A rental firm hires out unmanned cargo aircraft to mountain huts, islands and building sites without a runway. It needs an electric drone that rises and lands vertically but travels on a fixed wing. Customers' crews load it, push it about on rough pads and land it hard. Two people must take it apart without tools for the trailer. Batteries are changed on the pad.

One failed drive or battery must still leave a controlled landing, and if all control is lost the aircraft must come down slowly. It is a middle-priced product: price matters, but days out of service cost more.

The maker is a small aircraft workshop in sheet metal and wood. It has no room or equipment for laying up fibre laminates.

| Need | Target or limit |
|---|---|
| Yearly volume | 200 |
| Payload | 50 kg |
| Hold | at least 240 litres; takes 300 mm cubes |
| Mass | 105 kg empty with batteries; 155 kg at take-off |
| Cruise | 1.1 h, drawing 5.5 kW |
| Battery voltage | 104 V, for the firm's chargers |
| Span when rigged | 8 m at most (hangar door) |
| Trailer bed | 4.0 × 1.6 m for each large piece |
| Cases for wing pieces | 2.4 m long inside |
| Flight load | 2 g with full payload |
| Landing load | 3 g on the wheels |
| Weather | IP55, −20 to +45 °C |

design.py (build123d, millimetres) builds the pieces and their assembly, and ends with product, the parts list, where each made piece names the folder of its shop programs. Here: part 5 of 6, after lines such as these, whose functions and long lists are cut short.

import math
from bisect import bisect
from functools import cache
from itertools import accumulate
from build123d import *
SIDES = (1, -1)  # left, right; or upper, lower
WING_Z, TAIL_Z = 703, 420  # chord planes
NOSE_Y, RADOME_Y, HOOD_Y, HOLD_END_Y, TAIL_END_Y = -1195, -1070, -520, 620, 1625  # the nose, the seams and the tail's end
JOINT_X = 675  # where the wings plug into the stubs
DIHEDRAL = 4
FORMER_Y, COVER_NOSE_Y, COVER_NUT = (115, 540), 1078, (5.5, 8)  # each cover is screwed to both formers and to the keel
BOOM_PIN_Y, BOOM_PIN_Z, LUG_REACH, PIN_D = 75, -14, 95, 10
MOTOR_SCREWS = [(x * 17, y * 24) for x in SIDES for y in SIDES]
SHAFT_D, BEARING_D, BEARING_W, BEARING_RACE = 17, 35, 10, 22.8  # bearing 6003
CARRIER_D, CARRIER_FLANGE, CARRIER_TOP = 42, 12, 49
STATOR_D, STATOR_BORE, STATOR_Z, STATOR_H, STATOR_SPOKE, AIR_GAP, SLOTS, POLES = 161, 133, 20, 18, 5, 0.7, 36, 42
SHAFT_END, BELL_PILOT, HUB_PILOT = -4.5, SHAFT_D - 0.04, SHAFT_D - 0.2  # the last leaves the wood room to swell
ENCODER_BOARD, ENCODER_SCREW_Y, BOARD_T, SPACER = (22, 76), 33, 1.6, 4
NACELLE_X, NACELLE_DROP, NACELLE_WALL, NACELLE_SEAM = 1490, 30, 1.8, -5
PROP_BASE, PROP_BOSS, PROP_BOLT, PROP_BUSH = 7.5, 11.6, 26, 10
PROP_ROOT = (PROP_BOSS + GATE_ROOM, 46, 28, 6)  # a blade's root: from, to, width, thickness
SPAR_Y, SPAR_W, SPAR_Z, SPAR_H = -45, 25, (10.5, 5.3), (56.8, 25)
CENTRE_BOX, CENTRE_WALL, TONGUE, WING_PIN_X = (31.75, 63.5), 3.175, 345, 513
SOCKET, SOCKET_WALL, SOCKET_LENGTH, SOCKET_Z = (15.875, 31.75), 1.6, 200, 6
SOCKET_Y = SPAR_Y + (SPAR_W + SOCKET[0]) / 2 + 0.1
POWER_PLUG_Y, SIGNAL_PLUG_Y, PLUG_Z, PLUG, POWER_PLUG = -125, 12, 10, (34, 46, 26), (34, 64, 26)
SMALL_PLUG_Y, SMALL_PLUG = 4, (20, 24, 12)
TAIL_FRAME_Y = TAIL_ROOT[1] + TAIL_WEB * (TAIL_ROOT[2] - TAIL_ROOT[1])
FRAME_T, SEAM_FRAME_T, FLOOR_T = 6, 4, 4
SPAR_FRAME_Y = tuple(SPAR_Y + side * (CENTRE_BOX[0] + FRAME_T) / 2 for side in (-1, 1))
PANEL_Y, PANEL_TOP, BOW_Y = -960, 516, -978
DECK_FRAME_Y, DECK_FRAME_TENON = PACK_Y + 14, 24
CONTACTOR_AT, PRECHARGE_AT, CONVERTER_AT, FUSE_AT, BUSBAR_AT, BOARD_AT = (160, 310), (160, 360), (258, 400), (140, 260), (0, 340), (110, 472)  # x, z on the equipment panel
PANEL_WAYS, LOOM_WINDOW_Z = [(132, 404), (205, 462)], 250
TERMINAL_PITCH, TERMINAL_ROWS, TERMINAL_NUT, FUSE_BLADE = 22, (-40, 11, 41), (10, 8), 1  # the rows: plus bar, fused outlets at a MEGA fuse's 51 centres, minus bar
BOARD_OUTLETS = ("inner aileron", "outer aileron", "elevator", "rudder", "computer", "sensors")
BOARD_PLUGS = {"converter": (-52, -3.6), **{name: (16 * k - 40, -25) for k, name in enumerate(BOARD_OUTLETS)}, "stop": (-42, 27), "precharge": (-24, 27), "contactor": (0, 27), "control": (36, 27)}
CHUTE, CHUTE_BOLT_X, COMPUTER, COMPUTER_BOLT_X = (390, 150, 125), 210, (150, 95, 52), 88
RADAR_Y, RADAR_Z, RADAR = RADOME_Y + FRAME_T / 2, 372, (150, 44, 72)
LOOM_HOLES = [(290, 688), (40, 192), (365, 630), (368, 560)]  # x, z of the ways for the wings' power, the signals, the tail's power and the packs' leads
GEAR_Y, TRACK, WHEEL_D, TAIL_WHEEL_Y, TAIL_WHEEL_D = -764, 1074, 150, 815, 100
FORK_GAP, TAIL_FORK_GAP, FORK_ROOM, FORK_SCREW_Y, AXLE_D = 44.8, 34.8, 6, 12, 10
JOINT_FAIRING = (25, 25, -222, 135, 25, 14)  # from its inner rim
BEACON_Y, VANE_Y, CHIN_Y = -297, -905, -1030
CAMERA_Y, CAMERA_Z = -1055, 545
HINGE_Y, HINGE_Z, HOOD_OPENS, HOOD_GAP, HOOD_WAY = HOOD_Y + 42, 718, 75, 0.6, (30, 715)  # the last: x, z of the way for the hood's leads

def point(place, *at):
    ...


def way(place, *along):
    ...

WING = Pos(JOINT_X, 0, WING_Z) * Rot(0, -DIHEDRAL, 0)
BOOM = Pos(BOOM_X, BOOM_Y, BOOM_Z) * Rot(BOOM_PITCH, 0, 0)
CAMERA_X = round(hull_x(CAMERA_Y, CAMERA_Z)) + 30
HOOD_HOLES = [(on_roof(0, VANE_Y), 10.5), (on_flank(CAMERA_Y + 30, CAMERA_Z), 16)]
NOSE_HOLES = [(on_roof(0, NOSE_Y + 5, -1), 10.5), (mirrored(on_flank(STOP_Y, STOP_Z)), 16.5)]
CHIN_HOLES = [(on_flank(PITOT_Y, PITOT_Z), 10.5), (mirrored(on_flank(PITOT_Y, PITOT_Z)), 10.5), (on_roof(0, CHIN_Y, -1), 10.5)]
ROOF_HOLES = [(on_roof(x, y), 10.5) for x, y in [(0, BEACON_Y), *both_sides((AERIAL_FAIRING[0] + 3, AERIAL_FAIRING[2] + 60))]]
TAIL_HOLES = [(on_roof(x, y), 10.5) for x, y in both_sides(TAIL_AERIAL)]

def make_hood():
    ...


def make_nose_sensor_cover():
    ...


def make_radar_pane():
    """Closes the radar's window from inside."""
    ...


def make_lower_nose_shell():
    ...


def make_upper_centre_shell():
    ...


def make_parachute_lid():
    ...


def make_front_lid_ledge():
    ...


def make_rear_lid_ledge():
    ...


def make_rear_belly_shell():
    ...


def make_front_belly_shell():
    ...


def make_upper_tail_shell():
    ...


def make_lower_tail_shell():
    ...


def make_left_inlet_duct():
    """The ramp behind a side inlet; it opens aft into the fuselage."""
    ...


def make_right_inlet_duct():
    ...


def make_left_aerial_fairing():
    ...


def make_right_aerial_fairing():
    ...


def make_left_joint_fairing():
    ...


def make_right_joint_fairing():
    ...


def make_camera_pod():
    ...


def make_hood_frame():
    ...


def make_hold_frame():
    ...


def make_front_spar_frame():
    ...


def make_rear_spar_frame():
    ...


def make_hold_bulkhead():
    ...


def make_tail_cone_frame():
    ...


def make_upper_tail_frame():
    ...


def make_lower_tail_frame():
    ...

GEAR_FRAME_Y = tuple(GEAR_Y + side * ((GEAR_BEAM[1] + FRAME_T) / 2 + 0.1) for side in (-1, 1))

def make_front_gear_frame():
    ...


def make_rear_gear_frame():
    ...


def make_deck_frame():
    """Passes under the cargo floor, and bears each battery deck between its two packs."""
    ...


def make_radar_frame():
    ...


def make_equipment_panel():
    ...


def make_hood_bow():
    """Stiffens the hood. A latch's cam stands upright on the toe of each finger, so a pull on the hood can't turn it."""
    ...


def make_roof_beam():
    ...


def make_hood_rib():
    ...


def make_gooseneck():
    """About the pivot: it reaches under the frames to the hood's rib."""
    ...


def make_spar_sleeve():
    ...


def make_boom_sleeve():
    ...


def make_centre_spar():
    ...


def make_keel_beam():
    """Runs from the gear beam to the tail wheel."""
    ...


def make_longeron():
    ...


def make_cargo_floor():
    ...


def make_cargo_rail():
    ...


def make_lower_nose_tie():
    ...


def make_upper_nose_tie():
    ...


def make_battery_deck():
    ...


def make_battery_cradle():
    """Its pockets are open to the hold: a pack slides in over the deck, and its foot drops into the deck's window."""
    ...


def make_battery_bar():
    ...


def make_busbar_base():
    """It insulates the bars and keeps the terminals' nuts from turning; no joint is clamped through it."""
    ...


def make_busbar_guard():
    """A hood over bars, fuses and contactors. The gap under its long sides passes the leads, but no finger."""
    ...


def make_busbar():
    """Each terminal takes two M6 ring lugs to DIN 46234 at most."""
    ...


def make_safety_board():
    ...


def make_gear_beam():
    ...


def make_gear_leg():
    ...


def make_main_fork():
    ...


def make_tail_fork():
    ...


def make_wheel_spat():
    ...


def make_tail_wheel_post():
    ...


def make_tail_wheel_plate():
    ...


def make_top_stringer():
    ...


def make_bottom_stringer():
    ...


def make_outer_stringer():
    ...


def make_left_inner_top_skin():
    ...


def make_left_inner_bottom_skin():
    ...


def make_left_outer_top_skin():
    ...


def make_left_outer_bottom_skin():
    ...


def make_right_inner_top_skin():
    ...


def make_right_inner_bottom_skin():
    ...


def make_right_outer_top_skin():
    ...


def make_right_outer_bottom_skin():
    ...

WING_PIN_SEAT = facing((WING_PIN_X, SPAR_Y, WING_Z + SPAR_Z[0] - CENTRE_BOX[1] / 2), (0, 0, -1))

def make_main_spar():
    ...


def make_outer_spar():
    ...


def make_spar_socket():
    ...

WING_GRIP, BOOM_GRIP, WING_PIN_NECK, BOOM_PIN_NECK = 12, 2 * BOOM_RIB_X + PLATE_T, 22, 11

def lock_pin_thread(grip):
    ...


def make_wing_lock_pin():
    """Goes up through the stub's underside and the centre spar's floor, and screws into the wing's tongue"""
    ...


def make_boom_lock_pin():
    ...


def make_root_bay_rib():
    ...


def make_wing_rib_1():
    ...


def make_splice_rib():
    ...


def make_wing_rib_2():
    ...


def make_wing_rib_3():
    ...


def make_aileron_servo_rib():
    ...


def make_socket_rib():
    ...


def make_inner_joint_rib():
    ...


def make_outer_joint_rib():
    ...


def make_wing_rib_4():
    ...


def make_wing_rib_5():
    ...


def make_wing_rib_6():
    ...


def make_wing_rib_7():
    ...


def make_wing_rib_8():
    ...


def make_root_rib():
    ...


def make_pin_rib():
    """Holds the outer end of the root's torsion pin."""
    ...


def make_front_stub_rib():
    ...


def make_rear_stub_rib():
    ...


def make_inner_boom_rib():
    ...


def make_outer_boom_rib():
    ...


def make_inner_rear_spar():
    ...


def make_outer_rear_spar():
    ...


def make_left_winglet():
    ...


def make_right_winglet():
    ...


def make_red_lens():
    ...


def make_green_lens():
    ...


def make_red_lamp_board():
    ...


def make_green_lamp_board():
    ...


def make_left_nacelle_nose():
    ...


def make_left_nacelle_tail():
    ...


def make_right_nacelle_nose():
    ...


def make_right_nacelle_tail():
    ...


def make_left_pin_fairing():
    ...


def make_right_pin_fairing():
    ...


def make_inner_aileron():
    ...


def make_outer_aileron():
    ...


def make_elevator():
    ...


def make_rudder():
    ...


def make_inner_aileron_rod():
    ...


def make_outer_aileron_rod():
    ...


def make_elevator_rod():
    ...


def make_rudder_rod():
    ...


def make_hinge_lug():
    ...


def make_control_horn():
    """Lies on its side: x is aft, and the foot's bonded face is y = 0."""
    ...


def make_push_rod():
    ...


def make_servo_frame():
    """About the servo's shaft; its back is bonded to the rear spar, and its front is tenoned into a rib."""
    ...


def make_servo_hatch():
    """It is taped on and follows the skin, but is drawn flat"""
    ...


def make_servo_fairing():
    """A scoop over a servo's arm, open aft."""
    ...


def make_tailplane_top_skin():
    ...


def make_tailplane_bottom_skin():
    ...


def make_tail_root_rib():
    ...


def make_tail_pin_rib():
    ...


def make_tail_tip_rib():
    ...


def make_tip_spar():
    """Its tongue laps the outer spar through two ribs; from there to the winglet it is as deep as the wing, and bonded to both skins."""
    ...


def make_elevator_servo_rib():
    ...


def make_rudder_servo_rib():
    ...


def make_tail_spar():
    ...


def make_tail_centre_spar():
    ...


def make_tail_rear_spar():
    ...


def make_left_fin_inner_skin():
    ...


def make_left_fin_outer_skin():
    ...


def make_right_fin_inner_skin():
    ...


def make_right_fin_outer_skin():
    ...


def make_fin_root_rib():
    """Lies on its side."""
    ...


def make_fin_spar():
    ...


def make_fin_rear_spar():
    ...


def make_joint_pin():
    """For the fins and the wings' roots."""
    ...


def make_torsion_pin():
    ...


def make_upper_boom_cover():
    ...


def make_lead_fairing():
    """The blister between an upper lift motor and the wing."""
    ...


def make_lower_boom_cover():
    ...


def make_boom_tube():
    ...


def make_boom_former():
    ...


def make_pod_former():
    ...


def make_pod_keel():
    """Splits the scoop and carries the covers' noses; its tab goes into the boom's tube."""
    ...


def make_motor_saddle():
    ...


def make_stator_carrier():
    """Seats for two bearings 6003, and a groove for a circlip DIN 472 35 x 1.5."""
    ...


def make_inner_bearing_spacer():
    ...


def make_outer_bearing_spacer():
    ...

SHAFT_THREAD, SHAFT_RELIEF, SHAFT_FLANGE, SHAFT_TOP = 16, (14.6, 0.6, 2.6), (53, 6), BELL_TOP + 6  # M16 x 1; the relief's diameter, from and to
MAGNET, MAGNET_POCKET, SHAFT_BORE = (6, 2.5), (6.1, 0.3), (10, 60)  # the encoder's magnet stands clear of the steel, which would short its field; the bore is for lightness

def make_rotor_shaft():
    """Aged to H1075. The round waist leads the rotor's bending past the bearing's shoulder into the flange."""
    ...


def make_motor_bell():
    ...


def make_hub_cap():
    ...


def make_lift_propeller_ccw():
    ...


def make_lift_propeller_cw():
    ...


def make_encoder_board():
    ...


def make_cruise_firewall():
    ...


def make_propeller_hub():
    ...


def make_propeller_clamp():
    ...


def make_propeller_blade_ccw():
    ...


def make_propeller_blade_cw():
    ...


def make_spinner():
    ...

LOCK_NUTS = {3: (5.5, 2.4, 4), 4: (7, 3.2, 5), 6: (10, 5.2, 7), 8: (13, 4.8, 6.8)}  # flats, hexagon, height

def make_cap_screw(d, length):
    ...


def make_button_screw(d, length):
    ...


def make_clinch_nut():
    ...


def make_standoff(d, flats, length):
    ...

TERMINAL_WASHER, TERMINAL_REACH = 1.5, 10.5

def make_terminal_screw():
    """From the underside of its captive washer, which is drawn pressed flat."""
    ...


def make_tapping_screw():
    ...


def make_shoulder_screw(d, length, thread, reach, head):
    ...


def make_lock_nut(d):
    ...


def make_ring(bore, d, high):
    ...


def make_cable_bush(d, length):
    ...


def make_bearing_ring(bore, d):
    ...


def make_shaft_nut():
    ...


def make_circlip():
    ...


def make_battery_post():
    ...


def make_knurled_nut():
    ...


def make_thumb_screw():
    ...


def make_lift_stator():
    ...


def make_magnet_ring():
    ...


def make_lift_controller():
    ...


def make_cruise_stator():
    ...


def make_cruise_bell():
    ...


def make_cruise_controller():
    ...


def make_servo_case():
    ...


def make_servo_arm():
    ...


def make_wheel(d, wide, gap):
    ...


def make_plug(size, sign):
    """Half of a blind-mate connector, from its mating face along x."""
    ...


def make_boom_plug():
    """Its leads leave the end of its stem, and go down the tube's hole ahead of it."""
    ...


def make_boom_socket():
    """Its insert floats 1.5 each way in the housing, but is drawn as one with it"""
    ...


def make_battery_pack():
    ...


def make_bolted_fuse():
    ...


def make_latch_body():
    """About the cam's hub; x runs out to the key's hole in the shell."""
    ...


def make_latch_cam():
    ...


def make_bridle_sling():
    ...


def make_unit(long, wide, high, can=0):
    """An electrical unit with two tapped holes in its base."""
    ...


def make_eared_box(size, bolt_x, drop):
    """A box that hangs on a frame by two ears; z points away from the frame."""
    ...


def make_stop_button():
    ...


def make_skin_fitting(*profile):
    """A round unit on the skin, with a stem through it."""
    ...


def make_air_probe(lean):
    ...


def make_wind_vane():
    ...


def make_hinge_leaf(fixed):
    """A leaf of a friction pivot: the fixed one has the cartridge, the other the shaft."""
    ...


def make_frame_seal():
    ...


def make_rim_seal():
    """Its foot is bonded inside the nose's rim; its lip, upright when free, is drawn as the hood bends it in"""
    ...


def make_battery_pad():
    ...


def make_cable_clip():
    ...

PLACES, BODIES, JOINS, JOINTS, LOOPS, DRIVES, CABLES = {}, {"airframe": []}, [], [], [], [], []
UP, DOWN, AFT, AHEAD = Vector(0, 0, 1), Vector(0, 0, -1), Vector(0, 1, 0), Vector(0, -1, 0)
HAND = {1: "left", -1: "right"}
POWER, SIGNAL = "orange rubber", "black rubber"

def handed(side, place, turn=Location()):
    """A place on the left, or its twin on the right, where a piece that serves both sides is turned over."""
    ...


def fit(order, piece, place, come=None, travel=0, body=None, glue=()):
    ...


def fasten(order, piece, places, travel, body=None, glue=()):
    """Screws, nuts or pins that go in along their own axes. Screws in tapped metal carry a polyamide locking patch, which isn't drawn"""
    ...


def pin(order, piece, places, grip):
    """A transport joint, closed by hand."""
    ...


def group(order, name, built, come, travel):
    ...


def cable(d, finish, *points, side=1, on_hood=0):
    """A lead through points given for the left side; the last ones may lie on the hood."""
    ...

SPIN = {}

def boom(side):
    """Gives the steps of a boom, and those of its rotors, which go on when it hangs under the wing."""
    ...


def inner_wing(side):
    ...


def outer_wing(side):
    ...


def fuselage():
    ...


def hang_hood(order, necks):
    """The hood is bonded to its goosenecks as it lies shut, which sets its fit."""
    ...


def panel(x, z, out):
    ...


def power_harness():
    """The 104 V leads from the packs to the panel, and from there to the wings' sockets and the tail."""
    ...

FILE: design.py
def signal_harness():
    """The fuselage's 12 V and data leads; those of wings, booms and tail are laid with them."""
    low_x, low_z = LOOM_HOLES[1]
    computer = lambda x: (x, SPAR_FRAME_Y[1] + 60, WING_Z + SPAR_Z[0] - COMPUTER[2] / 2)
    board = lambda side, plug: [panel(BOARD_AT[0] + side * BOARD_PLUGS[plug][0], BOARD_AT[1] + BOARD_PLUGS[plug][1], -out) for out in (FRAME_T + SPACER + BOARD_T + 8, 42)]
    through = lambda x, z: [panel(x, z, out) for out in (-16, 8)]
    for side in SIDES:
        cable(6, SIGNAL, *board(side, "converter"), *through(*PANEL_WAYS[1]), panel(CONVERTER_AT[0] - 28, CONVERTER_AT[1] + 52, 16), side=side)
        for plug, end in (("contactor", panel(CONTACTOR_AT[0] - 16, CONTACTOR_AT[1] + 16, 36)), ("precharge", panel(PRECHARGE_AT[0] - 20, PRECHARGE_AT[1] + 8, 22))):
            cable(3, SIGNAL, *board(side, plug), *through(*PANEL_WAYS[0]), panel(PANEL_WAYS[0][0] + 4, PRECHARGE_AT[1] + 24, 32), end, side=side)
        loom_end = [panel(BOARD_AT[0] - 10, 390, -44), panel(70, 340, -40)]
        for plug in (*BOARD_OUTLETS[:-1], "control"):
            cable(3, SIGNAL, *board(side, plug), *loom_end, side=side)
        cable(9, SIGNAL, loom_end[-1], *through(low_x, LOOM_WINDOW_Z), (low_x, -868, 222), *((low_x, y, 208) for y in (GEAR_FRAME_Y[0] - 10, GEAR_FRAME_Y[1])),
              *((low_x, y, low_z) for y in (HOOD_Y - 10, HOOD_Y + 30, DECK_FRAME_Y, SPAR_Y - 40, SPAR_Y + 40, HOLD_END_Y - 30, HOLD_END_Y + 10)), (low_x, HOLD_END_Y + 60, 300), (low_x, HOLD_END_Y + 50, 520), (50, HOLD_END_Y, 575), (45, 200, 650), (40, 70, 655), computer(40), side=side)
        cable(3, SIGNAL, *(Vector(side * p.X, p.Y, p.Z) for p in board(side, "stop")), (-135, RADAR_Y + 30, 415), (-135, RADAR_Y - 10, 412), point(NOSE_HOLES[1][0], 3 * side, 0, -32))
        cable(6, SIGNAL, (COMPUTER[0] / 2, 25, 713), (400, 25, 713), (JOINT_X - PLUG[0], SIGNAL_PLUG_Y, WING_Z + PLUG_Z), side=side)
        cable(3, SIGNAL, computer(60), (120, 10, 655), (240, SPAR_Y, 655), (245, -190, 690), point(ROOF_HOLES[1][0], 0, 0, -14), side=side)
        cable(3, SIGNAL, (55, SPAR_FRAME_Y[1] + FRAME_T / 2 + COMPUTER[1], 705), (100, HOLD_END_Y, 590), (95, TAIL_FRAME_Y - 15, TAIL_Z + 66), (112, 1126, TAIL_Z + 68), point(TAIL_HOLES[0][0], 0, 0, -14), side=side)
        cable(3, SIGNAL, *board(side, "sensors"), (200, -1012, 410), point(CHIN_HOLES[0][0], 0, 0, -14), side=side)
    cable(3, SIGNAL, computer(0), (0, 0, 640), (0, -70, 605), (0, -230, 605), (0, BEACON_Y, 680), point(ROOF_HOLES[0][0], 0, 0, -14))
    cable(3, SIGNAL, computer(20), (20, 0, 655), (20, SPAR_FRAME_Y[0] - FRAME_T / 2 - 10, 650))
    cable(4, SIGNAL, *board(1, "sensors"), (10, -1022, 378), (0, RADAR_Y + 12, RADAR_Z), (0, RADOME_Y, RADAR_Z))
    cable(3, SIGNAL, *board(1, "sensors"), (130, -1030, 410), (120, RADAR_Y, 400), (100, -1120, 432), (20, -1160, 432), point(NOSE_HOLES[0][0], 0, 0, -14))
    hinge_loop = lambda x: [computer(x), (x, 0, 640), (x, -70, 605), (x, -230, 605), (x, HOOD_Y + 40, 705), (x, HOOD_Y, HOOD_WAY[1]), (x, HOOD_Y - 25, 700), (x, HOOD_Y - 55, 660), (x, HOOD_Y - 90, 690), (x, HOOD_Y - 130, 696), (x, -780, 668)]
    cable(3, SIGNAL, *hinge_loop(HOOD_WAY[0] - 2), (20, VANE_Y + 30, 622), point(HOOD_HOLES[0][0], 0, 0, -14), on_hood=4)
    cable(3, SIGNAL, *hinge_loop(HOOD_WAY[0] + 2), (130, BOW_Y + 40, 582), (140, BOW_Y, 575), point(HOOD_HOLES[1][0], 0, 0, -30), HOOD_HOLES[1][0].position, (CAMERA_X + 2, CAMERA_Y + 14, CAMERA_Z), on_hood=7)
    cable(3, SIGNAL, *board(-1, "sensors"), (8, -1008, 300), point(CHIN_HOLES[2][0], 0, 0, -14), side=-1)


def aircraft():
    order, roof, necks = fuselage()
    for side in SIDES:
        group(order, HAND[side] + " inner wing", inner_wing(side), Vector(side, 0, 0), TONGUE + 30)
        fasten(order, "Wing lock pin", [handed(side, WING_PIN_SEAT)], 60)
        fit(order, HAND[side].capitalize() + " joint fairing", handed(side, Pos(JOINT_X - JOINT_FAIRING[4], 0, WING_Z) * Rot(0, -DIHEDRAL / 2, 0)), UP, 150, glue=[roof])
        group(order, HAND[side] + " outer wing", outer_wing(side), way(handed(side, WING), side, 0, 0), SOCKET_LENGTH + 30)
        fasten(order, "Thumb screw", [handed(side, WING * Pos(NACELLE_X, SOCKET_Y, SOCKET_Z + SOCKET[1] / 2))], 80)
        frame, (built, rotors) = handed(side, BOOM), boom(side)
        group(order, HAND[side] + " boom", built, way(frame, 0, 0, -1), 200)
        pin(order, "Boom lock pin", [frame * Pos(side * BOOM_GRIP / 2, k * BOOM_PIN_Y, BOOM_PIN_Z) * Rot(0, side * 90, 0) for k in SIDES], BOOM_GRIP)
        order += rotors
    hang_hood(order, necks)
    power_harness()
    signal_harness()
    return order


def copies(piece, shape):
    return [place * shape for place in PLACES[piece]]


def tapped(d, pitch, points, first, last):
    return [{"male": False, "d": d, "pitch": pitch, "from": [x, y, first], "to": [x, y, last]} for x, y in points]


LAMINATE, PLYWOOD, MAPLE, SPRUCE, PHENOLIC, FAIRING, LENS, NYLON = "PC", "plywood", "maple", "spruce", "phenolic laminate", "ASA", "PETG", "PA6-GF30"
AL6061, AL7075, AL5052, STAINLESS, COPPER, FR4 = "aluminium 6061-T6", "aluminium 7075-T6", "aluminium 5052-H32", "stainless steel 303", "copper", "FR4"
SHAFT_STEEL = "stainless steel 17-4PH"
GREY, CARBON, BLACK, ALLOY, DARK_ALLOY = "#85888b paint", "#55595d paint", "#24272a plastic", "aluminium", "#303438 anodised aluminium"

if __name__ == "__main__":
    ORDER = aircraft()
    assembly = Compound(children=[
        *copies("Hood", make_hood()),  # Hood
        *copies("Nose sensor cover", make_nose_sensor_cover()),  # Nose sensor cover
        *copies("Lower nose shell", make_lower_nose_shell()),  # Lower nose shell
        *copies("Upper centre shell", make_upper_centre_shell()),  # Upper centre shell
        *copies("Rear belly shell", make_rear_belly_shell()),  # Rear belly shell
        *copies("Front belly shell", make_front_belly_shell()),  # Front belly shell
        *copies("Upper tail shell", make_upper_tail_shell()),  # Upper tail shell
        *copies("Lower tail shell", make_lower_tail_shell()),  # Lower tail shell
        *copies("Parachute lid", make_parachute_lid()),  # Parachute lid
        *copies("Left aerial fairing", make_left_aerial_fairing()),  # Left aerial fairing
        *copies("Left joint fairing", make_left_joint_fairing()),  # Left joint fairing
        *copies("Left inner top skin", make_left_inner_top_skin()),  # Left inner top skin
        *copies("Left outer top skin", make_left_outer_top_skin()),  # Left outer top skin
        *copies("Left inner bottom skin", make_left_inner_bottom_skin()),  # Left inner bottom skin
        *copies("Left outer bottom skin", make_left_outer_bottom_skin()),  # Left outer bottom skin
        *copies("Left fin inner skin", make_left_fin_inner_skin()),  # Left fin inner skin
        *copies("Left fin outer skin", make_left_fin_outer_skin()),  # Left fin outer skin
        *copies("Left winglet", make_left_winglet()),  # Left winglet
        *copies("Left nacelle nose", make_left_nacelle_nose()),  # Left nacelle nose
        *copies("Left nacelle tail", make_left_nacelle_tail()),  # Left nacelle tail
        *copies("Left pin fairing", make_left_pin_fairing()),  # Left pin fairing
        *copies("Left inlet duct", make_left_inlet_duct()),  # Left inlet duct
        *copies("Right aerial fairing", make_right_aerial_fairing()),  # Right aerial fairing
        *copies("Right joint fairing", make_right_joint_fairing()),  # Right joint fairing
        *copies("Right inner top skin", make_right_inner_top_skin()),  # Right inner top skin
        *copies("Right outer top skin", make_right_outer_top_skin()),  # Right outer top skin
        *copies("Right inner bottom skin", make_right_inner_bottom_skin()),  # Right inner bottom skin
        *copies("Right outer bottom skin", make_right_outer_bottom_skin()),  # Right outer bottom skin
        *copies("Right fin inner skin", make_right_fin_inner_skin()),  # Right fin inner skin
        *copies("Right fin outer skin", make_right_fin_outer_skin()),  # Right fin outer skin
        *copies("Right winglet", make_right_winglet()),  # Right winglet
        *copies("Right nacelle nose", make_right_nacelle_nose()),  # Right nacelle nose
        *copies("Right nacelle tail", make_right_nacelle_tail()),  # Right nacelle tail
        *copies("Right pin fairing", make_right_pin_fairing()),  # Right pin fairing
        *copies("Right inlet duct", make_right_inlet_duct()),  # Right inlet duct
        *copies("Tailplane top skin", make_tailplane_top_skin()),  # Tailplane top skin
        *copies("Lead fairing", make_lead_fairing()),  # Lead fairing
        *copies("Upper boom cover", make_upper_boom_cover()),  # Upper boom cover
        *copies("Lower boom cover", make_lower_boom_cover()),  # Lower boom cover
        *copies("Red lens", make_red_lens()),  # Red lens
        *copies("Green lens", make_green_lens()),  # Green lens
        *copies("Camera pod", make_camera_pod()),  # Camera pod
        *copies("Radar pane", make_radar_pane()),  # Radar pane
        *copies("Wheel spat", make_wheel_spat()),  # Wheel spat
        *copies("Servo fairing", make_servo_fairing()),  # Servo fairing
        *copies("Spinner", make_spinner()),  # Spinner
        *copies("Hood frame", make_hood_frame()),  # Hood frame
        *copies("Hold frame", make_hold_frame()),  # Hold frame
        *copies("Tail cone frame", make_tail_cone_frame()),  # Tail cone frame
        *copies("Front spar frame", make_front_spar_frame()),  # Front spar frame
        *copies("Rear spar frame", make_rear_spar_frame()),  # Rear spar frame
        *copies("Hold bulkhead", make_hold_bulkhead()),  # Hold bulkhead
        *copies("Upper tail frame", make_upper_tail_frame()),  # Upper tail frame
        *copies("Lower tail frame", make_lower_tail_frame()),  # Lower tail frame
        *copies("Front gear frame", make_front_gear_frame()),  # Front gear frame
        *copies("Rear gear frame", make_rear_gear_frame()),  # Rear gear frame
        *copies("Deck frame", make_deck_frame()),  # Deck frame
        *copies("Radar frame", make_radar_frame()),  # Radar frame
        *copies("Hood bow", make_hood_bow()),  # Hood bow
        *copies("Cargo floor", make_cargo_floor()),  # Cargo floor
        *copies("Lower nose tie", make_lower_nose_tie()),  # Lower nose tie
        *copies("Upper nose tie", make_upper_nose_tie()),  # Upper nose tie
        *copies("Battery deck", make_battery_deck()),  # Battery deck
        *copies("Battery cradle", make_battery_cradle()),  # Battery cradle
        *copies("Wing rib 1", make_wing_rib_1()),  # Wing rib 1
        *copies("Wing rib 2", make_wing_rib_2()),  # Wing rib 2
        *copies("Wing rib 3", make_wing_rib_3()),  # Wing rib 3
        *copies("Wing rib 4", make_wing_rib_4()),  # Wing rib 4

        *copies("Wing rib 5", make_wing_rib_5()),  # Wing rib 5
        *copies("Wing rib 6", make_wing_rib_6()),  # Wing rib 6
        *copies("Wing rib 7", make_wing_rib_7()),  # Wing rib 7
        *copies("Wing rib 8", make_wing_rib_8()),  # Wing rib 8
        *copies("Root bay rib", make_root_bay_rib()),  # Root bay rib
        *copies("Splice rib", make_splice_rib()),  # Splice rib
        *copies("Aileron servo rib", make_aileron_servo_rib()),  # Aileron servo rib
        *copies("Elevator servo rib", make_elevator_servo_rib()),  # Elevator servo rib
        *copies("Rudder servo rib", make_rudder_servo_rib()),  # Rudder servo rib
        *copies("Top stringer", make_top_stringer()),  # Top stringer
        *copies("Bottom stringer", make_bottom_stringer()),  # Bottom stringer
        *copies("Outer stringer", make_outer_stringer()),  # Outer stringer
        *copies("Front stub rib", make_front_stub_rib()),  # Front stub rib
        *copies("Rear stub rib", make_rear_stub_rib()),  # Rear stub rib
        *copies("Inner rear spar", make_inner_rear_spar()),  # Inner rear spar
        *copies("Outer rear spar", make_outer_rear_spar()),  # Outer rear spar
        *copies("Tail root rib", make_tail_root_rib()),  # Tail root rib
        *copies("Tail pin rib", make_tail_pin_rib()),  # Tail pin rib
        *copies("Tail tip rib", make_tail_tip_rib()),  # Tail tip rib
        *copies("Tail spar", make_tail_spar()),  # Tail spar
        *copies("Tail centre spar", make_tail_centre_spar()),  # Tail centre spar
        *copies("Tail rear spar", make_tail_rear_spar()),  # Tail rear spar
        *copies("Fin spar", make_fin_spar()),  # Fin spar
        *copies("Fin rear spar", make_fin_rear_spar()),  # Fin rear spar
        *copies("Boom former", make_boom_former()),  # Boom former
        *copies("Pod former", make_pod_former()),  # Pod former
        *copies("Pod keel", make_pod_keel()),  # Pod keel
        *copies("Equipment panel", make_equipment_panel()),  # Equipment panel
        *copies("Fin root rib", make_fin_root_rib()),  # Fin root rib
        *copies("Root rib", make_root_rib()),  # Root rib
        *copies("Socket rib", make_socket_rib()),  # Socket rib
        *copies("Inner joint rib", make_inner_joint_rib()),  # Inner joint rib
        *copies("Outer joint rib", make_outer_joint_rib()),  # Outer joint rib
        *copies("Inner boom rib", make_inner_boom_rib()),  # Inner boom rib
        *copies("Outer boom rib", make_outer_boom_rib()),  # Outer boom rib
        *copies("Tail wheel plate", make_tail_wheel_plate()),  # Tail wheel plate
        *copies("Propeller clamp", make_propeller_clamp()),  # Propeller clamp
        *copies("Hub cap", make_hub_cap()),  # Hub cap
        *copies("Push rod", make_push_rod()),  # Push rod
        *copies("Cruise firewall", make_cruise_firewall()),  # Cruise firewall
        *copies("Busbar", make_busbar()),  # Busbar
        *copies("Busbar base", make_busbar_base()),  # Busbar base
        *copies("Hinge lug", make_hinge_lug()),  # Hinge lug
        *copies("Servo frame", make_servo_frame()),  # Servo frame
        *copies("Gear leg", make_gear_leg()),  # Gear leg
        *copies("Main fork", make_main_fork()),  # Main fork
        *copies("Tail fork", make_tail_fork()),  # Tail fork
        *copies("Centre spar", make_centre_spar()),  # Centre spar
        *copies("Keel beam", make_keel_beam()),  # Keel beam
        *copies("Battery bar", make_battery_bar()),  # Battery bar
        *copies("Gear beam", make_gear_beam()),  # Gear beam
        *copies("Spar socket", make_spar_socket()),  # Spar socket
        *copies("Boom tube", make_boom_tube()),  # Boom tube
        *copies("Longeron", make_longeron()),  # Longeron
        *copies("Cargo rail", make_cargo_rail()),  # Cargo rail
        *copies("Motor saddle", make_motor_saddle()),  # Motor saddle
        *copies("Tail wheel post", make_tail_wheel_post()),  # Tail wheel post
        *copies("Inner aileron rod", make_inner_aileron_rod()),  # Inner aileron rod
        *copies("Outer aileron rod", make_outer_aileron_rod()),  # Outer aileron rod
        *copies("Elevator rod", make_elevator_rod()),  # Elevator rod
        *copies("Rudder rod", make_rudder_rod()),  # Rudder rod
        *copies("Inner aileron", make_inner_aileron()),  # Inner aileron
        *copies("Outer aileron", make_outer_aileron()),  # Outer aileron
        *copies("Elevator", make_elevator()),  # Elevator
        *copies("Rudder", make_rudder()),  # Rudder
        *copies("Main spar", make_main_spar()),  # Main spar
        *copies("Outer spar", make_outer_spar()),  # Outer spar
        *copies("Tip spar", make_tip_spar()),  # Tip spar
        *copies("Propeller hub", make_propeller_hub()),  # Propeller hub
        *copies("Control horn", make_control_horn()),  # Control horn
        *copies("Stator carrier", make_stator_carrier()),  # Stator carrier
        *copies("Motor bell", make_motor_bell()),  # Motor bell
        *copies("Rotor shaft", make_rotor_shaft()),  # Rotor shaft
        *copies("Inner bearing spacer", make_inner_bearing_spacer()),  # Inner bearing spacer
        *copies("Outer bearing spacer", make_outer_bearing_spacer()),  # Outer bearing spacer
        *copies("Joint pin", make_joint_pin()),  # Joint pin
        *copies("Torsion pin", make_torsion_pin()),  # Torsion pin
        *copies("Wing lock pin", make_wing_lock_pin()),  # Wing lock pin
        *copies("Boom lock pin", make_boom_lock_pin()),  # Boom lock pin
        *copies("Lift propeller CCW", make_lift_propeller_ccw()),  # Lift propeller CCW
        *copies("Lift propeller CW", make_lift_propeller_cw()),  # Lift propeller CW
        *copies("Propeller blade CCW", make_propeller_blade_ccw()),  # Propeller blade CCW
        *copies("Propeller blade CW", make_propeller_blade_cw()),  # Propeller blade CW
        *copies("Safety board", make_safety_board()),  # Safety board
        *copies("Encoder board", make_encoder_board()),  # Encoder board
        *copies("Red lamp board", make_red_lamp_board()),  # Red lamp board
        *copies("Green lamp board", make_green_lamp_board()),  # Green lamp board
        *copies("Tailplane bottom skin", make_tailplane_bottom_skin()),  # Tailplane bottom skin
        *copies("Front lid ledge", make_front_lid_ledge()),  # Front lid ledge
        *copies("Rear lid ledge", make_rear_lid_ledge()),  # Rear lid ledge
        *copies("Roof beam", make_roof_beam()),  # Roof beam
        *copies("Hood rib", make_hood_rib()),  # Hood rib
        *copies("Pin rib", make_pin_rib()),  # Pin rib
        *copies("Gooseneck", make_gooseneck()),  # Gooseneck
        *copies("Servo hatch", make_servo_hatch()),  # Servo hatch
        *copies("Busbar guard", make_busbar_guard()),  # Busbar guard
        *copies("Spar sleeve", make_spar_sleeve()),  # Spar sleeve
        *copies("Boom sleeve", make_boom_sleeve()),  # Boom sleeve
        *copies("Cap screw M3x10", make_cap_screw(3, 10)),  # Cap screw M3x10
        *copies("Cap screw M3x16", make_cap_screw(3, 16)),  # Cap screw M3x16
        *copies("Cap screw M4x10", make_cap_screw(4, 10)),  # Cap screw M4x10
        *copies("Cap screw M4x12", make_cap_screw(4, 12)),  # Cap screw M4x12
        *copies("Cap screw M4x16", make_cap_screw(4, 16)),  # Cap screw M4x16
        *copies("Cap screw M4x65", make_cap_screw(4, 65)),  # Cap screw M4x65
        *copies("Cap screw M5x16", make_cap_screw(5, 16)),  # Cap screw M5x16
        *copies("Cap screw M5x25", make_cap_screw(5, 25)),  # Cap screw M5x25
        *copies("Cap screw M6x12", make_cap_screw(6, 12)),  # Cap screw M6x12
        *copies("Cap screw M6x35", make_cap_screw(6, 35)),  # Cap screw M6x35
        *copies("Cap screw M6x55", make_cap_screw(6, 55)),  # Cap screw M6x55
        *copies("Cap screw M6x65", make_cap_screw(6, 65)),  # Cap screw M6x65
        *copies("Lock nut M3", make_lock_nut(3)),  # Lock nut M3
        *copies("Lock nut M4", make_lock_nut(4)),  # Lock nut M4
        *copies("Lock nut M6", make_lock_nut(6)),  # Lock nut M6
        *copies("Lock nut M8", make_lock_nut(8)),  # Lock nut M8
        *copies("Button screw M3x8", make_button_screw(3, 8)),  # Button screw M3x8
        *copies("Button screw M6x16", make_button_screw(6, 16)),  # Button screw M6x16
        *copies("Button screw M6x20", make_button_screw(6, 20)),  # Button screw M6x20
        *copies("Large washer M3", make_ring(3.2, 9, 0.8)),  # Large washer M3
        *copies("Large washer M4", make_ring(4.3, 12, 1)),  # Large washer M4
        *copies("Washer M6", make_ring(6.4, 12, 1.6)),  # Washer M6
        *copies("Clinch nut", make_clinch_nut()),  # Clinch nut
        *copies("Cover nut", make_standoff(3, *COVER_NUT)),  # Cover nut
        *copies("Propeller blade bush", make_ring(5.2, PROP_BUSH, PROP_ROOT[3])),  # Propeller blade bush
        *copies("Terminal nut", make_standoff(6, *TERMINAL_NUT)),  # Terminal nut
        *copies("Terminal screw", make_terminal_screw()),  # Terminal screw
        *copies("Tapping screw", make_tapping_screw()),  # Tapping screw
        *copies("Link screw", make_shoulder_screw(4, 5, 3, 5, 7)),  # Link screw
        *copies("Axle", make_shoulder_screw(AXLE_D, 50, 8, 13, 16)),  # Axle
        *copies("Tail axle", make_shoulder_screw(AXLE_D, 40, 8, 13, 16)),  # Tail axle
        *copies("Shaft nut", make_shaft_nut()),  # Shaft nut
        *copies("Bore circlip", make_circlip()),  # Bore circlip
        *copies("Bearing outer ring", make_bearing_ring(BEARING_RACE + 0.2, BEARING_D)),  # Bearing outer ring
        *copies("Bearing inner ring", make_bearing_ring(SHAFT_D, BEARING_RACE)),  # Bearing inner ring
        *copies("Encoder magnet", make_ring(0, *MAGNET)),  # Encoder magnet
        *copies("Board spacer", make_ring(3.2, 6, SPACER)),  # Board spacer
        *copies("Cable grommet 10 mm", make_cable_bush(10, 8)),  # Cable grommet 10 mm
        *copies("Cable grommet 12 mm", make_cable_bush(12, 6.3)),  # Cable grommet 12 mm
        *copies("Cable grommet 18 mm", make_cable_bush(18, 3)),  # Cable grommet 18 mm
        *copies("Cable grommet 22 mm", make_cable_bush(22, 4.7)),  # Cable grommet 22 mm
        *copies("Cable grommet 30 mm", make_cable_bush(30, 4.7)),  # Cable grommet 30 mm
        *copies("Battery post", make_battery_post()),  # Battery post
        *copies("Knurled nut", make_knurled_nut()),  # Knurled nut
        *copies("Thumb screw", make_thumb_screw()),  # Thumb screw
        *copies("Lift motor stator", make_lift_stator()),  # Lift motor stator
        *copies("Lift motor magnet ring", make_magnet_ring()),  # Lift motor magnet ring
        *copies("Lift motor controller", make_lift_controller()),  # Lift motor controller
        *copies("Cruise motor stator", make_cruise_stator()),  # Cruise motor stator
        *copies("Cruise motor bell", make_cruise_bell()),  # Cruise motor bell
        *copies("Cruise motor controller", make_cruise_controller()),  # Cruise motor controller
        *copies("Servo case", make_servo_case()),  # Servo case
        *copies("Servo output arm", make_servo_arm()),  # Servo output arm
        *copies("Main wheel", make_wheel(WHEEL_D, 42, FORK_GAP)),  # Main wheel
        *copies("Tail wheel", make_wheel(TAIL_WHEEL_D, 32, TAIL_FORK_GAP)),  # Tail wheel
        *copies("Wing plug", make_plug(PLUG, 1)),  # Wing plug
        *copies("Wing socket", make_plug(PLUG, -1)),  # Wing socket
        *copies("Wing power plug", make_plug(POWER_PLUG, 1)),  # Wing power plug
        *copies("Wing power socket", make_plug(POWER_PLUG, -1)),  # Wing power socket
        *copies("Outer wing plug", make_plug(SMALL_PLUG, 1)),  # Outer wing plug
        *copies("Outer wing socket", make_plug(SMALL_PLUG, -1)),  # Outer wing socket
        *copies("Boom plug", make_boom_plug()),  # Boom plug
        *copies("Boom socket", make_boom_socket()),  # Boom socket
        *copies("Battery pack", make_battery_pack()),  # Battery pack
        *copies("Contactor", make_unit(66, 46, 50, 44)),  # Contactor
        *copies("Lift fuse", make_bolted_fuse()),  # Lift fuse
        *copies("Cruise fuse", make_bolted_fuse()),  # Cruise fuse
        *copies("Converter fuse", make_unit(66, 18, 20)),  # Converter fuse
        *copies("Precharge relay", make_unit(66, 30, 22)),  # Precharge relay
        *copies("Converter", make_unit(120, 56, 24)),  # Converter
        *copies("Obstacle radar", make_unit(*RADAR)),  # Obstacle radar
        *copies("Flight computer", make_eared_box(COMPUTER, COMPUTER_BOLT_X, 0)),  # Flight computer
        *copies("Parachute", make_eared_box(CHUTE, CHUTE_BOLT_X, 32)),  # Parachute
        *copies("Bridle sling", make_bridle_sling()),  # Bridle sling
        *copies("Emergency stop button", make_stop_button()),  # Emergency stop button
        *copies("Beacon", make_skin_fitting((19, 0), (19, 4), (17, 5), (16, 16), (11, 21))),  # Beacon
        *copies("Obstacle camera", make_skin_fitting((13, 0), (13, 2), (7, 5))),  # Obstacle camera
        *copies("Satellite aerial", make_skin_fitting((14, 0), (14, 8), (10, 12))),  # Satellite aerial
        *copies("Radio aerial", make_skin_fitting((14, 0), (13, 5), (7, 9))),  # Radio aerial
        *copies("Landing sensor", make_skin_fitting((42, 0), (40, 6), (20, 24), (16, 40), (9, 47))),  # Landing sensor
        *copies("Heated air probe", make_air_probe(30)),  # Heated air probe
        *copies("Wind vane", make_wind_vane()),  # Wind vane
        *copies("Camera", make_ring(0, 22, 15)),  # Camera
        *copies("Hinge fixed leaf", make_hinge_leaf(True)),  # Hinge fixed leaf
        *copies("Hinge moving leaf", make_hinge_leaf(False)),  # Hinge moving leaf
        *copies("Latch body", make_latch_body()),  # Latch body
        *copies("Latch cam", make_latch_cam()),  # Latch cam
        *copies("Hood frame seal", make_frame_seal()),  # Hood frame seal
        *copies("Hood rim seal", make_rim_seal()),  # Hood rim seal
        *copies("Battery pad", make_battery_pad()),  # Battery pad
        *copies("Cable clip", make_cable_clip()),  # Cable clip
    ])

    LIFT, CRUISE = ([name for name in SPIN if name.endswith(kind)] for kind in ("rotor", "pusher"))
    SURFACES = {f"{HAND[side]} {kind} servo": throw for side in SIDES for kind, throw in (("inner aileron", 20 * side), ("outer aileron", 20 * side), ("elevator", 25), ("rudder", 25 * side))}
    product = {
        "name": "VTOL fixed-wing cargo drone",
        "yearly": 200,
        "pieces": {
            "Hood": {"folder": "hood", "material": AL5052, "finish": GREY},
            "Nose sensor cover": {"folder": "nose_sensor_cover", "material": AL5052, "finish": CARBON},
            "Lower nose shell": {"folder": "lower_nose_shell", "material": AL5052, "finish": GREY},
            "Upper centre shell": {"folder": "upper_centre_shell", "material": AL5052, "finish": GREY},
            "Rear belly shell": {"folder": "rear_belly_shell", "material": AL5052, "finish": GREY},
            "Front belly shell": {"folder": "front_belly_shell", "material": AL5052, "finish": GREY},
            "Upper tail shell": {"folder": "upper_tail_shell", "material": AL5052, "finish": GREY},
            "Lower tail shell": {"folder": "lower_tail_shell", "material": AL5052, "finish": GREY},
            "Parachute lid": {"folder": "parachute_lid", "material": AL5052, "finish": GREY},
            "Left aerial fairing": {"folder": "left_aerial_fairing", "material": LAMINATE, "finish": GREY},
            "Left joint fairing": {"folder": "left_joint_fairing", "material": AL5052, "finish": GREY},
            "Left inner top skin": {"folder": "left_inner_top_skin", "material": AL5052, "finish": GREY},
            "Left outer top skin": {"folder": "left_outer_top_skin", "material": AL5052, "finish": GREY},
            "Left inner bottom skin": {"folder": "left_inner_bottom_skin", "material": AL5052, "finish": GREY},
            "Left outer bottom skin": {"folder": "left_outer_bottom_skin", "material": AL5052, "finish": GREY},
            "Left fin inner skin": {"folder": "left_fin_inner_skin", "material": AL5052, "finish": GREY},
            "Left fin outer skin": {"folder": "left_fin_outer_skin", "material": AL5052, "finish": GREY},
            "Left winglet": {"folder": "left_winglet", "material": FAIRING, "finish": GREY},
            "Left nacelle nose": {"folder": "left_nacelle_nose", "material": FAIRING, "finish": GREY},
            "Left nacelle tail": {"folder": "left_nacelle_tail", "material": FAIRING, "finish": GREY},
            "Left pin fairing": {"folder": "left_pin_fairing", "material": FAIRING, "finish": GREY},
            "Left inlet duct": {"folder": "left_inlet_duct", "material": FAIRING, "finish": BLACK},
            "Right aerial fairing": {"folder": "right_aerial_fairing", "material": LAMINATE, "finish": GREY},
            "Right joint fairing": {"folder": "right_joint_fairing", "material": AL5052, "finish": GREY},
            "Right inner top skin": {"folder": "right_inner_top_skin", "material": AL5052, "finish": GREY},
            "Right outer top skin": {"folder": "right_outer_top_skin", "material": AL5052, "finish": GREY},
            "Right inner bottom skin": {"folder": "right_inner_bottom_skin", "material": AL5052, "finish": GREY},
            "Right outer bottom skin": {"folder": "right_outer_bottom_skin", "material": AL5052, "finish": GREY},
            "Right fin inner skin": {"folder": "right_fin_inner_skin", "material": AL5052, "finish": GREY},
            "Right fin outer skin": {"folder": "right_fin_outer_skin", "material": AL5052, "finish": GREY},
            "Right winglet": {"folder": "right_winglet", "material": FAIRING, "finish": GREY},
            "Right nacelle nose": {"folder": "right_nacelle_nose", "material": FAIRING, "finish": GREY},
            "Right nacelle tail": {"folder": "right_nacelle_tail", "material": FAIRING, "finish": GREY},
            "Right pin fairing": {"folder": "right_pin_fairing", "material": FAIRING, "finish": GREY},
            "Right inlet duct": {"folder": "right_inlet_duct", "material": FAIRING, "finish": BLACK},
            "Tailplane top skin": {"folder": "tailplane_top_skin", "material": AL5052, "finish": GREY},
            "Lead fairing": {"folder": "lead_fairing", "material": FAIRING, "finish": CARBON},
            "Upper boom cover": {"folder": "upper_boom_cover", "material": LAMINATE, "finish": CARBON},
            "Lower boom cover": {"folder": "lower_boom_cover", "material": LAMINATE, "finish": CARBON},
            "Red lens": {"folder": "red_lens", "material": LENS, "finish": "#d8404c plastic"},
            "Green lens": {"folder": "green_lens", "material": LENS, "finish": "#58c860 plastic"},
            "Camera pod": {"folder": "camera_pod", "material": FAIRING, "finish": GREY},
            "Radar pane": {"folder": "radar_pane", "material": LAMINATE, "finish": BLACK},
            "Wheel spat": {"folder": "wheel_spat", "material": FAIRING, "finish": CARBON},
            "Servo fairing": {"folder": "servo_fairing", "material": FAIRING, "finish": GREY},
            "Spinner": {"folder": "spinner", "material": FAIRING, "finish": CARBON},
            "Hood frame": {"folder": "hood_frame", "material": PLYWOOD, "finish": CARBON},
            "Hold frame": {"folder": "hold_frame", "material": PLYWOOD, "finish": CARBON},
            "Tail cone frame": {"folder": "tail_cone_frame", "material": PLYWOOD, "finish": CARBON},
            "Front spar frame": {"folder": "front_spar_frame", "material": PLYWOOD, "finish": CARBON},
            "Rear spar frame": {"folder": "rear_spar_frame", "material": PLYWOOD, "finish": CARBON},
            "Hold bulkhead": {"folder": "hold_bulkhead", "material": PLYWOOD, "finish": CARBON},
            "Upper tail frame": {"folder": "upper_tail_frame", "material": PLYWOOD, "finish": CARBON},
            "Lower tail frame": {"folder": "lower_tail_frame", "material": PLYWOOD, "finish": CARBON},
            "Front gear frame": {"folder": "front_gear_frame", "material": PLYWOOD, "finish": CARBON},
            "Rear gear frame": {"folder": "rear_gear_frame", "material": PLYWOOD, "finish": CARBON},
            "Deck frame": {"folder": "deck_frame", "material": PLYWOOD, "finish": CARBON},
            "Radar frame": {"folder": "radar_frame", "material": PLYWOOD, "finish": CARBON},
            "Hood bow": {"folder": "hood_bow", "material": PLYWOOD, "finish": CARBON},
            "Cargo floor": {"folder": "cargo_floor", "material": PLYWOOD, "finish": CARBON},
            "Lower nose tie": {"folder": "lower_nose_tie", "material": PLYWOOD, "finish": CARBON},
            "Upper nose tie": {"folder": "upper_nose_tie", "material": PLYWOOD, "finish": CARBON},
            "Battery deck": {"folder": "battery_deck", "material": PLYWOOD, "finish": CARBON},
            "Battery cradle": {"folder": "battery_cradle", "material": PLYWOOD, "finish": CARBON},
            "Wing rib 1": {"folder": "wing_rib_1", "material": PLYWOOD, "finish": CARBON},
            "Wing rib 2": {"folder": "wing_rib_2", "material": PLYWOOD, "finish": CARBON},
            "Wing rib 3": {"folder": "wing_rib_3", "material": PLYWOOD, "finish": CARBON},
            "Wing rib 4": {"folder": "wing_rib_4", "material": PLYWOOD, "finish": CARBON},
            "Wing rib 5": {"folder": "wing_rib_5", "material": AL7075, "finish": ALLOY},
            "Wing rib 6": {"folder": "wing_rib_6", "material": AL7075, "finish": ALLOY},
            "Wing rib 7": {"folder": "wing_rib_7", "material": PLYWOOD, "finish": CARBON},
            "Wing rib 8": {"folder": "wing_rib_8", "material": PLYWOOD, "finish": CARBON},
            "Root bay rib": {"folder": "root_bay_rib", "material": PLYWOOD, "finish": CARBON},
            "Splice rib": {"folder": "splice_rib", "material": PLYWOOD, "finish": CARBON},
            "Aileron servo rib": {"folder": "aileron_servo_rib", "material": PLYWOOD, "finish": CARBON},
            "Elevator servo rib": {"folder": "elevator_servo_rib", "material": PLYWOOD, "finish": CARBON},
            "Rudder servo rib": {"folder": "rudder_servo_rib", "material": PLYWOOD, "finish": CARBON},
            "Top stringer": {"folder": "top_stringer", "material": SPRUCE, "finish": "spruce"},
            "Bottom stringer": {"folder": "bottom_stringer", "material": SPRUCE, "finish": "spruce"},
            "Outer stringer": {"folder": "outer_stringer", "material": SPRUCE, "finish": "spruce"},
            "Front stub rib": {"folder": "front_stub_rib", "material": PLYWOOD, "finish": CARBON},
            "Rear stub rib": {"folder": "rear_stub_rib", "material": PLYWOOD, "finish": CARBON},
            "Inner rear spar": {"folder": "inner_rear_spar", "material": PLYWOOD, "finish": CARBON},
            "Outer rear spar": {"folder": "outer_rear_spar", "material": PLYWOOD, "finish": CARBON},
            "Tail root rib": {"folder": "tail_root_rib", "material": PLYWOOD, "finish": CARBON},
            "Tail pin rib": {"folder": "tail_pin_rib", "material": PLYWOOD, "finish": CARBON},
            "Tail tip rib": {"folder": "tail_tip_rib", "material": PLYWOOD, "finish": CARBON},
            "Tail spar": {"folder": "tail_spar", "material": PLYWOOD, "finish": CARBON},
            "Tail centre spar": {"folder": "tail_centre_spar", "material": PLYWOOD, "finish": CARBON},
            "Tail rear spar": {"folder": "tail_rear_spar", "material": PLYWOOD, "finish": CARBON},
            "Fin spar": {"folder": "fin_spar", "material": PLYWOOD, "finish": CARBON},
            "Fin rear spar": {"folder": "fin_rear_spar", "material": PLYWOOD, "finish": CARBON},
            "Boom former": {"folder": "boom_former", "material": PLYWOOD, "finish": CARBON},
            "Pod former": {"folder": "pod_former", "material": PLYWOOD, "finish": CARBON},
            "Pod keel": {"folder": "pod_keel", "material": PLYWOOD, "finish": CARBON},
            "Equipment panel": {"folder": "equipment_panel", "material": PLYWOOD, "finish": CARBON},
            "Fin root rib": {"folder": "fin_root_rib", "material": AL6061, "finish": ALLOY},
            "Root rib": {"folder": "root_rib", "material": AL7075, "finish": ALLOY},
            "Socket rib": {"folder": "socket_rib", "material": AL7075, "finish": ALLOY},
            "Inner joint rib": {"folder": "inner_joint_rib", "material": AL7075, "finish": ALLOY},
            "Outer joint rib": {"folder": "outer_joint_rib", "material": AL7075, "finish": ALLOY},
            "Inner boom rib": {"folder": "inner_boom_rib", "material": AL7075, "finish": DARK_ALLOY},
            "Outer boom rib": {"folder": "outer_boom_rib", "material": AL7075, "finish": DARK_ALLOY},
            "Tail wheel plate": {"folder": "tail_wheel_plate", "material": AL7075, "finish": ALLOY},
            "Propeller clamp": {"folder": "propeller_clamp", "material": AL7075, "finish": DARK_ALLOY},
            "Hub cap": {"folder": "hub_cap", "material": AL7075, "finish": ALLOY},
            "Push rod": {"folder": "push_rod", "material": AL6061, "finish": ALLOY},
            "Cruise firewall": {"folder": "cruise_firewall", "material": AL6061, "finish": ALLOY},
            "Busbar": {"folder": "busbar", "material": COPPER, "finish": "tinned copper"},
            "Busbar base": {"folder": "busbar_base", "material": PHENOLIC, "finish": "#7a4a24 plastic"},
            "Hinge lug": {"folder": "hinge_lug", "material": PHENOLIC, "finish": BLACK},
            "Servo frame": {"folder": "servo_frame", "material": PHENOLIC, "finish": BLACK},
            "Gear leg": {"folder": "gear_leg", "material": AL7075, "finish": DARK_ALLOY},
            "Main fork": {"folder": "main_fork", "material": AL6061, "finish": DARK_ALLOY},
            "Tail fork": {"folder": "tail_fork", "material": AL6061, "finish": DARK_ALLOY},
            "Centre spar": {"folder": "centre_spar", "material": AL7075, "finish": ALLOY},
            "Keel beam": {"folder": "keel_beam", "material": AL7075, "finish": ALLOY},
            "Battery bar": {"folder": "battery_bar", "material": AL6061, "finish": ALLOY},
            "Gear beam": {"folder": "gear_beam", "material": AL6061, "finish": ALLOY},
            "Spar socket": {"folder": "spar_socket", "material": AL7075, "finish": ALLOY},
            "Boom tube": {"folder": "boom_tube", "material": AL6061, "finish": DARK_ALLOY},
            "Longeron": {"folder": "longeron", "material": AL6061, "finish": ALLOY},
            "Cargo rail": {"folder": "cargo_rail", "material": AL6061, "finish": ALLOY},
            "Motor saddle": {"folder": "motor_saddle", "material": AL6061, "finish": DARK_ALLOY},
            "Tail wheel post": {"folder": "tail_wheel_post", "material": AL6061, "finish": DARK_ALLOY},
            "Inner aileron rod": {"folder": "inner_aileron_rod", "material": STAINLESS, "finish": "stainless steel"},
            "Outer aileron rod": {"folder": "outer_aileron_rod", "material": STAINLESS, "finish": "stainless steel"},
            "Elevator rod": {"folder": "elevator_rod", "material": STAINLESS, "finish": "stainless steel"},
            "Rudder rod": {"folder": "rudder_rod", "material": STAINLESS, "finish": "stainless steel"},
            "Inner aileron": {"folder": "inner_aileron", "material": LAMINATE, "finish": GREY},
            "Outer aileron": {"folder": "outer_aileron", "material": LAMINATE, "finish": GREY},
            "Elevator": {"folder": "elevator", "material": LAMINATE, "finish": GREY},
            "Rudder": {"folder": "rudder", "material": LAMINATE, "finish": GREY},
            "Main spar": {"folder": "main_spar", "material": AL7075, "finish": ALLOY},
            "Outer spar": {"folder": "outer_spar", "material": AL7075, "finish": ALLOY},
            "Tip spar": {"folder": "tip_spar", "material": AL7075, "finish": ALLOY},
            "Propeller hub": {"folder": "propeller_hub", "material": AL6061, "finish": DARK_ALLOY},
            "Control horn": {"folder": "control_horn", "material": AL6061, "finish": ALLOY},
            "Stator carrier": {"folder": "stator_carrier", "material": AL6061, "finish": DARK_ALLOY},
            "Motor bell": {"folder": "motor_bell", "material": AL6061, "finish": DARK_ALLOY},
            "Rotor shaft": {"folder": "rotor_shaft", "material": SHAFT_STEEL, "finish": "stainless steel", "threads": [{"male": True, "d": SHAFT_THREAD, "pitch": 1, "from": [0, 0, SHAFT_END], "to": [0, 0, SHAFT_RELIEF[1]]}]},
            "Inner bearing spacer": {"folder": "inner_bearing_spacer", "material": AL6061, "finish": ALLOY},
            "Outer bearing spacer": {"folder": "outer_bearing_spacer", "material": AL6061, "finish": ALLOY},
            "Joint pin": {"folder": "joint_pin", "material": AL7075, "finish": ALLOY},
            "Torsion pin": {"folder": "torsion_pin", "material": AL7075, "finish": ALLOY},
            "Wing lock pin": {"folder": "wing_lock_pin", "material": STAINLESS, "finish": "stainless steel", "threads": lock_pin_thread(WING_GRIP)},
            "Boom lock pin": {"folder": "boom_lock_pin", "material": STAINLESS, "finish": "stainless steel", "threads": lock_pin_thread(BOOM_GRIP)},
            "Lift propeller CCW": {"folder": "lift_propeller_ccw", "material": MAPLE, "finish": "#24272a paint"},
            "Lift propeller CW": {"folder": "lift_propeller_cw", "material": MAPLE, "finish": "#24272a paint"},
            "Propeller blade CCW": {"folder": "propeller_blade_ccw", "material": NYLON, "finish": BLACK},
            "Propeller blade CW": {"folder": "propeller_blade_cw", "material": NYLON, "finish": BLACK},
            "Safety board": {"folder": "safety_board", "material": FR4, "finish": "green"},
            "Encoder board": {"folder": "encoder_board", "material": FR4, "finish": "green"},
            "Red lamp board": {"folder": "red_lamp_board", "material": FR4, "finish": "white"},
            "Green lamp board": {"folder": "green_lamp_board", "material": FR4, "finish": "white"},
            "Tailplane bottom skin": {"folder": "tailplane_bottom_skin", "material": AL5052, "finish": GREY},
            "Front lid ledge": {"folder": "front_lid_ledge", "material": AL5052, "finish": GREY},
            "Rear lid ledge": {"folder": "rear_lid_ledge", "material": AL5052, "finish": GREY},
            "Roof beam": {"folder": "roof_beam", "material": PLYWOOD, "finish": CARBON},
            "Hood rib": {"folder": "hood_rib", "material": PLYWOOD, "finish": CARBON},
            "Pin rib": {"folder": "pin_rib", "material": PLYWOOD, "finish": CARBON},
            "Gooseneck": {"folder": "gooseneck", "material": AL7075, "finish": ALLOY},
            "Servo hatch": {"folder": "servo_hatch", "material": AL5052, "finish": GREY},
            "Busbar guard": {"folder": "busbar_guard", "material": LAMINATE, "finish": "clear"},
            "Spar sleeve": {"folder": "spar_sleeve", "material": AL6061, "finish": ALLOY},
            "Boom sleeve": {"folder": "boom_sleeve", "material": AL6061, "finish": ALLOY},
            "Cap screw M3x10": {"bought": "ISO4762 M3x10", "finish": "stainless steel"},
            "Cap screw M3x16": {"bought": "ISO4762 M3x16", "finish": "stainless steel"},
            "Cap screw M4x10": {"bought": "ISO4762 M4x10", "finish": "stainless steel"},
            "Cap screw M4x12": {"bought": "ISO4762 M4x12", "finish": "stainless steel"},
            "Cap screw M4x16": {"bought": "ISO4762 M4x16", "finish": "stainless steel"},
            "Cap screw M4x65": {"bought": "ISO4762 M4x65", "finish": "stainless steel"},
            "Cap screw M5x16": {"bought": "ISO4762 M5x16", "finish": "stainless steel"},
            "Cap screw M5x25": {"bought": "ISO4762 M5x25", "finish": "stainless steel"},
            "Cap screw M6x12": {"bought": "ISO4762 M6x12", "finish": "stainless steel"},
            "Cap screw M6x35": {"bought": "ISO4762 M6x35", "finish": "stainless steel"},
            "Cap screw M6x55": {"bought": "ISO4762 M6x55", "finish": "stainless steel"},
            "Cap screw M6x65": {"bought": "ISO4762 M6x65", "finish": "stainless steel"},
            "Lock nut M3": {"bought": "ISO10511 M3", "finish": "stainless steel"},
            "Lock nut M4": {"bought": "ISO10511 M4", "finish": "stainless steel"},
            "Lock nut M6": {"bought": "ISO7040 M6", "finish": "stainless steel"},
            "Lock nut M8": {"bought": "thin nylon-insert lock nut M8, 13 across flats, 6.8 high, stainless", "finish": "stainless steel", "grams": 4.6, "threads": tapped(8, 1.25, [(0, 0)], 0, LOCK_NUTS[8][2])},
            "Button screw M3x8": {"bought": "ISO7380 M3x8", "finish": "stainless steel"},
            "Button screw M6x16": {"bought": "ISO7380 M6x16", "finish": "stainless steel"},
            "Button screw M6x20": {"bought": "ISO7380 M6x20", "finish": "stainless steel"},
            "Large washer M3": {"bought": "large or penny washer ISO7093 M3, 9 x 0.8, stainless", "finish": "stainless steel", "grams": 0.35},
            "Large washer M4": {"bought": "large or penny washer ISO7093 M4, 12 x 1, stainless", "finish": "stainless steel", "grams": 0.8},
            "Washer M6": {"bought": "ISO7089 M6", "finish": "stainless steel"},
            "Clinch nut": {"bought": "CLINCH M6", "finish": "stainless steel"},
            "Cover nut": {"bought": "hexagon standoff M3 x 8, female-female, 5.5 across flats, stainless", "finish": "stainless steel", "grams": 1.2, "threads": tapped(3, 0.5, [(0, 0)], 0, -COVER_NUT[1])},
            "Propeller blade bush": {"bought": "round spacer M5 x 6, plain, outside 10, stainless", "finish": "stainless steel", "grams": 2.7},
            "Terminal nut": {"bought": "hexagon standoff M6 x 8, female-female, 10 across flats, nickel-plated brass", "material": "brass", "finish": "nickel", "grams": 4.4, "threads": tapped(6, 1, [(0, 0)], 0, -TERMINAL_NUT[1])},
            "Terminal screw": {"bought": "socket head screw M6 x 12 with captive conical washer, DIN 6900-5", "finish": "zinc steel", "grams": 6.6, "threads": [{"male": True, "d": 6, "pitch": 1, "from": [0, 0, 0], "to": [0, 0, -TERMINAL_REACH]}]},

            "Tapping screw": {"bought": "TAPPING 4.2x16", "finish": "stainless steel"},
            "Link screw": {"bought": "precision shoulder screw, shoulder 4 dia 5 long, M3, stainless", "finish": "stainless steel", "grams": 1.6, "threads": [{"male": True, "d": 3, "pitch": 0.5, "from": [0, 0, 0], "to": [0, 0, -5]}]},
            "Axle": {"bought": "shoulder screw 10 x 50, M8, ISO 7379, 12.9, zinc flake", "finish": "zinc flake steel", "grams": 44, "threads": [{"male": True, "d": 8, "pitch": 1.25, "from": [0, 0, 0], "to": [0, 0, -13]}]},
            "Tail axle": {"bought": "shoulder screw 10 x 40, M8, ISO 7379, 12.9, zinc flake", "finish": "zinc flake steel", "grams": 38, "threads": [{"male": True, "d": 8, "pitch": 1.25, "from": [0, 0, 0], "to": [0, 0, -13]}]},
            "Shaft nut": {"bought": "slotted round lock nut M16x1, 22.5 wide, 5 thick, stainless", "finish": "stainless steel", "grams": 7, "threads": tapped(SHAFT_THREAD, 1, [(0, 0)], 0, 5)},
            "Bore circlip": {"bought": "bore circlip DIN 472 35 x 1.5, groove 37 x 1.6", "material": "spring steel", "finish": "blackened spring steel", "grams": 3.3},
            "Bearing outer ring": {"bought": "BEARING 6003"},
            "Bearing inner ring": {"bought": "BEARING 6003"},
            "Encoder magnet": {"bought": "diametrically magnetised disc magnet 6 x 2.5, NdFeB N45H, nickel-plated", "finish": "nickel", "grams": 0.53},
            "Board spacer": {"bought": "nylon spacer sleeve M3 x 4", "material": "PA6", "finish": "white plastic", "grams": 0.1},
            "Cable grommet 10 mm": {"bought": "flanged nylon cable grommet bush for a 10 mm hole", "material": "PA6", "finish": BLACK, "grams": 0.2},
            "Cable grommet 12 mm": {"bought": "flanged nylon cable grommet bush for a 12 mm hole", "material": "PA6", "finish": BLACK, "grams": 0.2},
            "Cable grommet 18 mm": {"bought": "flanged nylon cable grommet bush for a 18 mm hole", "material": "PA6", "finish": BLACK, "grams": 0.3},
            "Cable grommet 22 mm": {"bought": "flanged nylon cable grommet bush for a 22 mm hole", "material": "PA6", "finish": BLACK, "grams": 0.4},
            "Cable grommet 30 mm": {"bought": "flanged nylon cable grommet bush for a 30 mm hole", "material": "PA6", "finish": BLACK, "grams": 0.5},
            "Battery post": {"bought": "ROD M6x330", "finish": "stainless steel"},
            "Knurled nut": {"bought": "knurled nut, high type, DIN 466 M6, stainless, with a polyamide locking insert", "finish": "stainless steel", "grams": 23, "threads": tapped(6, 1, [(0, 0)], 0, 15)},
            "Thumb screw": {"bought": "knurled thumb screw, high type, DIN 464 M5 x 16, stainless, with a polyamide locking patch", "finish": "stainless steel", "grams": 17, "threads": [{"male": True, "d": 5, "pitch": 0.8, "from": [0, 0, 0], "to": [0, 0, -16]}]},
            "Lift motor stator": {"bought": "frameless outrunner motor kit 161 x 18, 36 slots, 42 poles, potted windings, 30 rpm/V, 104 V, 16 N m, 25 N m peak", "finish": "copper", "grams": 1090, "threads": tapped(5, 0.8, MOTOR_SCREWS, CARRIER_FLANGE, STATOR_Z + STATOR_SPOKE)},
            "Lift motor magnet ring": {"bought": "frameless outrunner motor kit 161 x 18, 36 slots, 42 poles, potted windings, 30 rpm/V, 104 V, 16 N m, 25 N m peak", "finish": "nickel", "grams": 355},
            "Lift motor controller": {"bought": "potted FOC speed controller 120 V 80 A with its own 80 A fuse, CAN, encoder input, rotor parking", "material": "aluminium", "finish": DARK_ALLOY, "grams": 315},
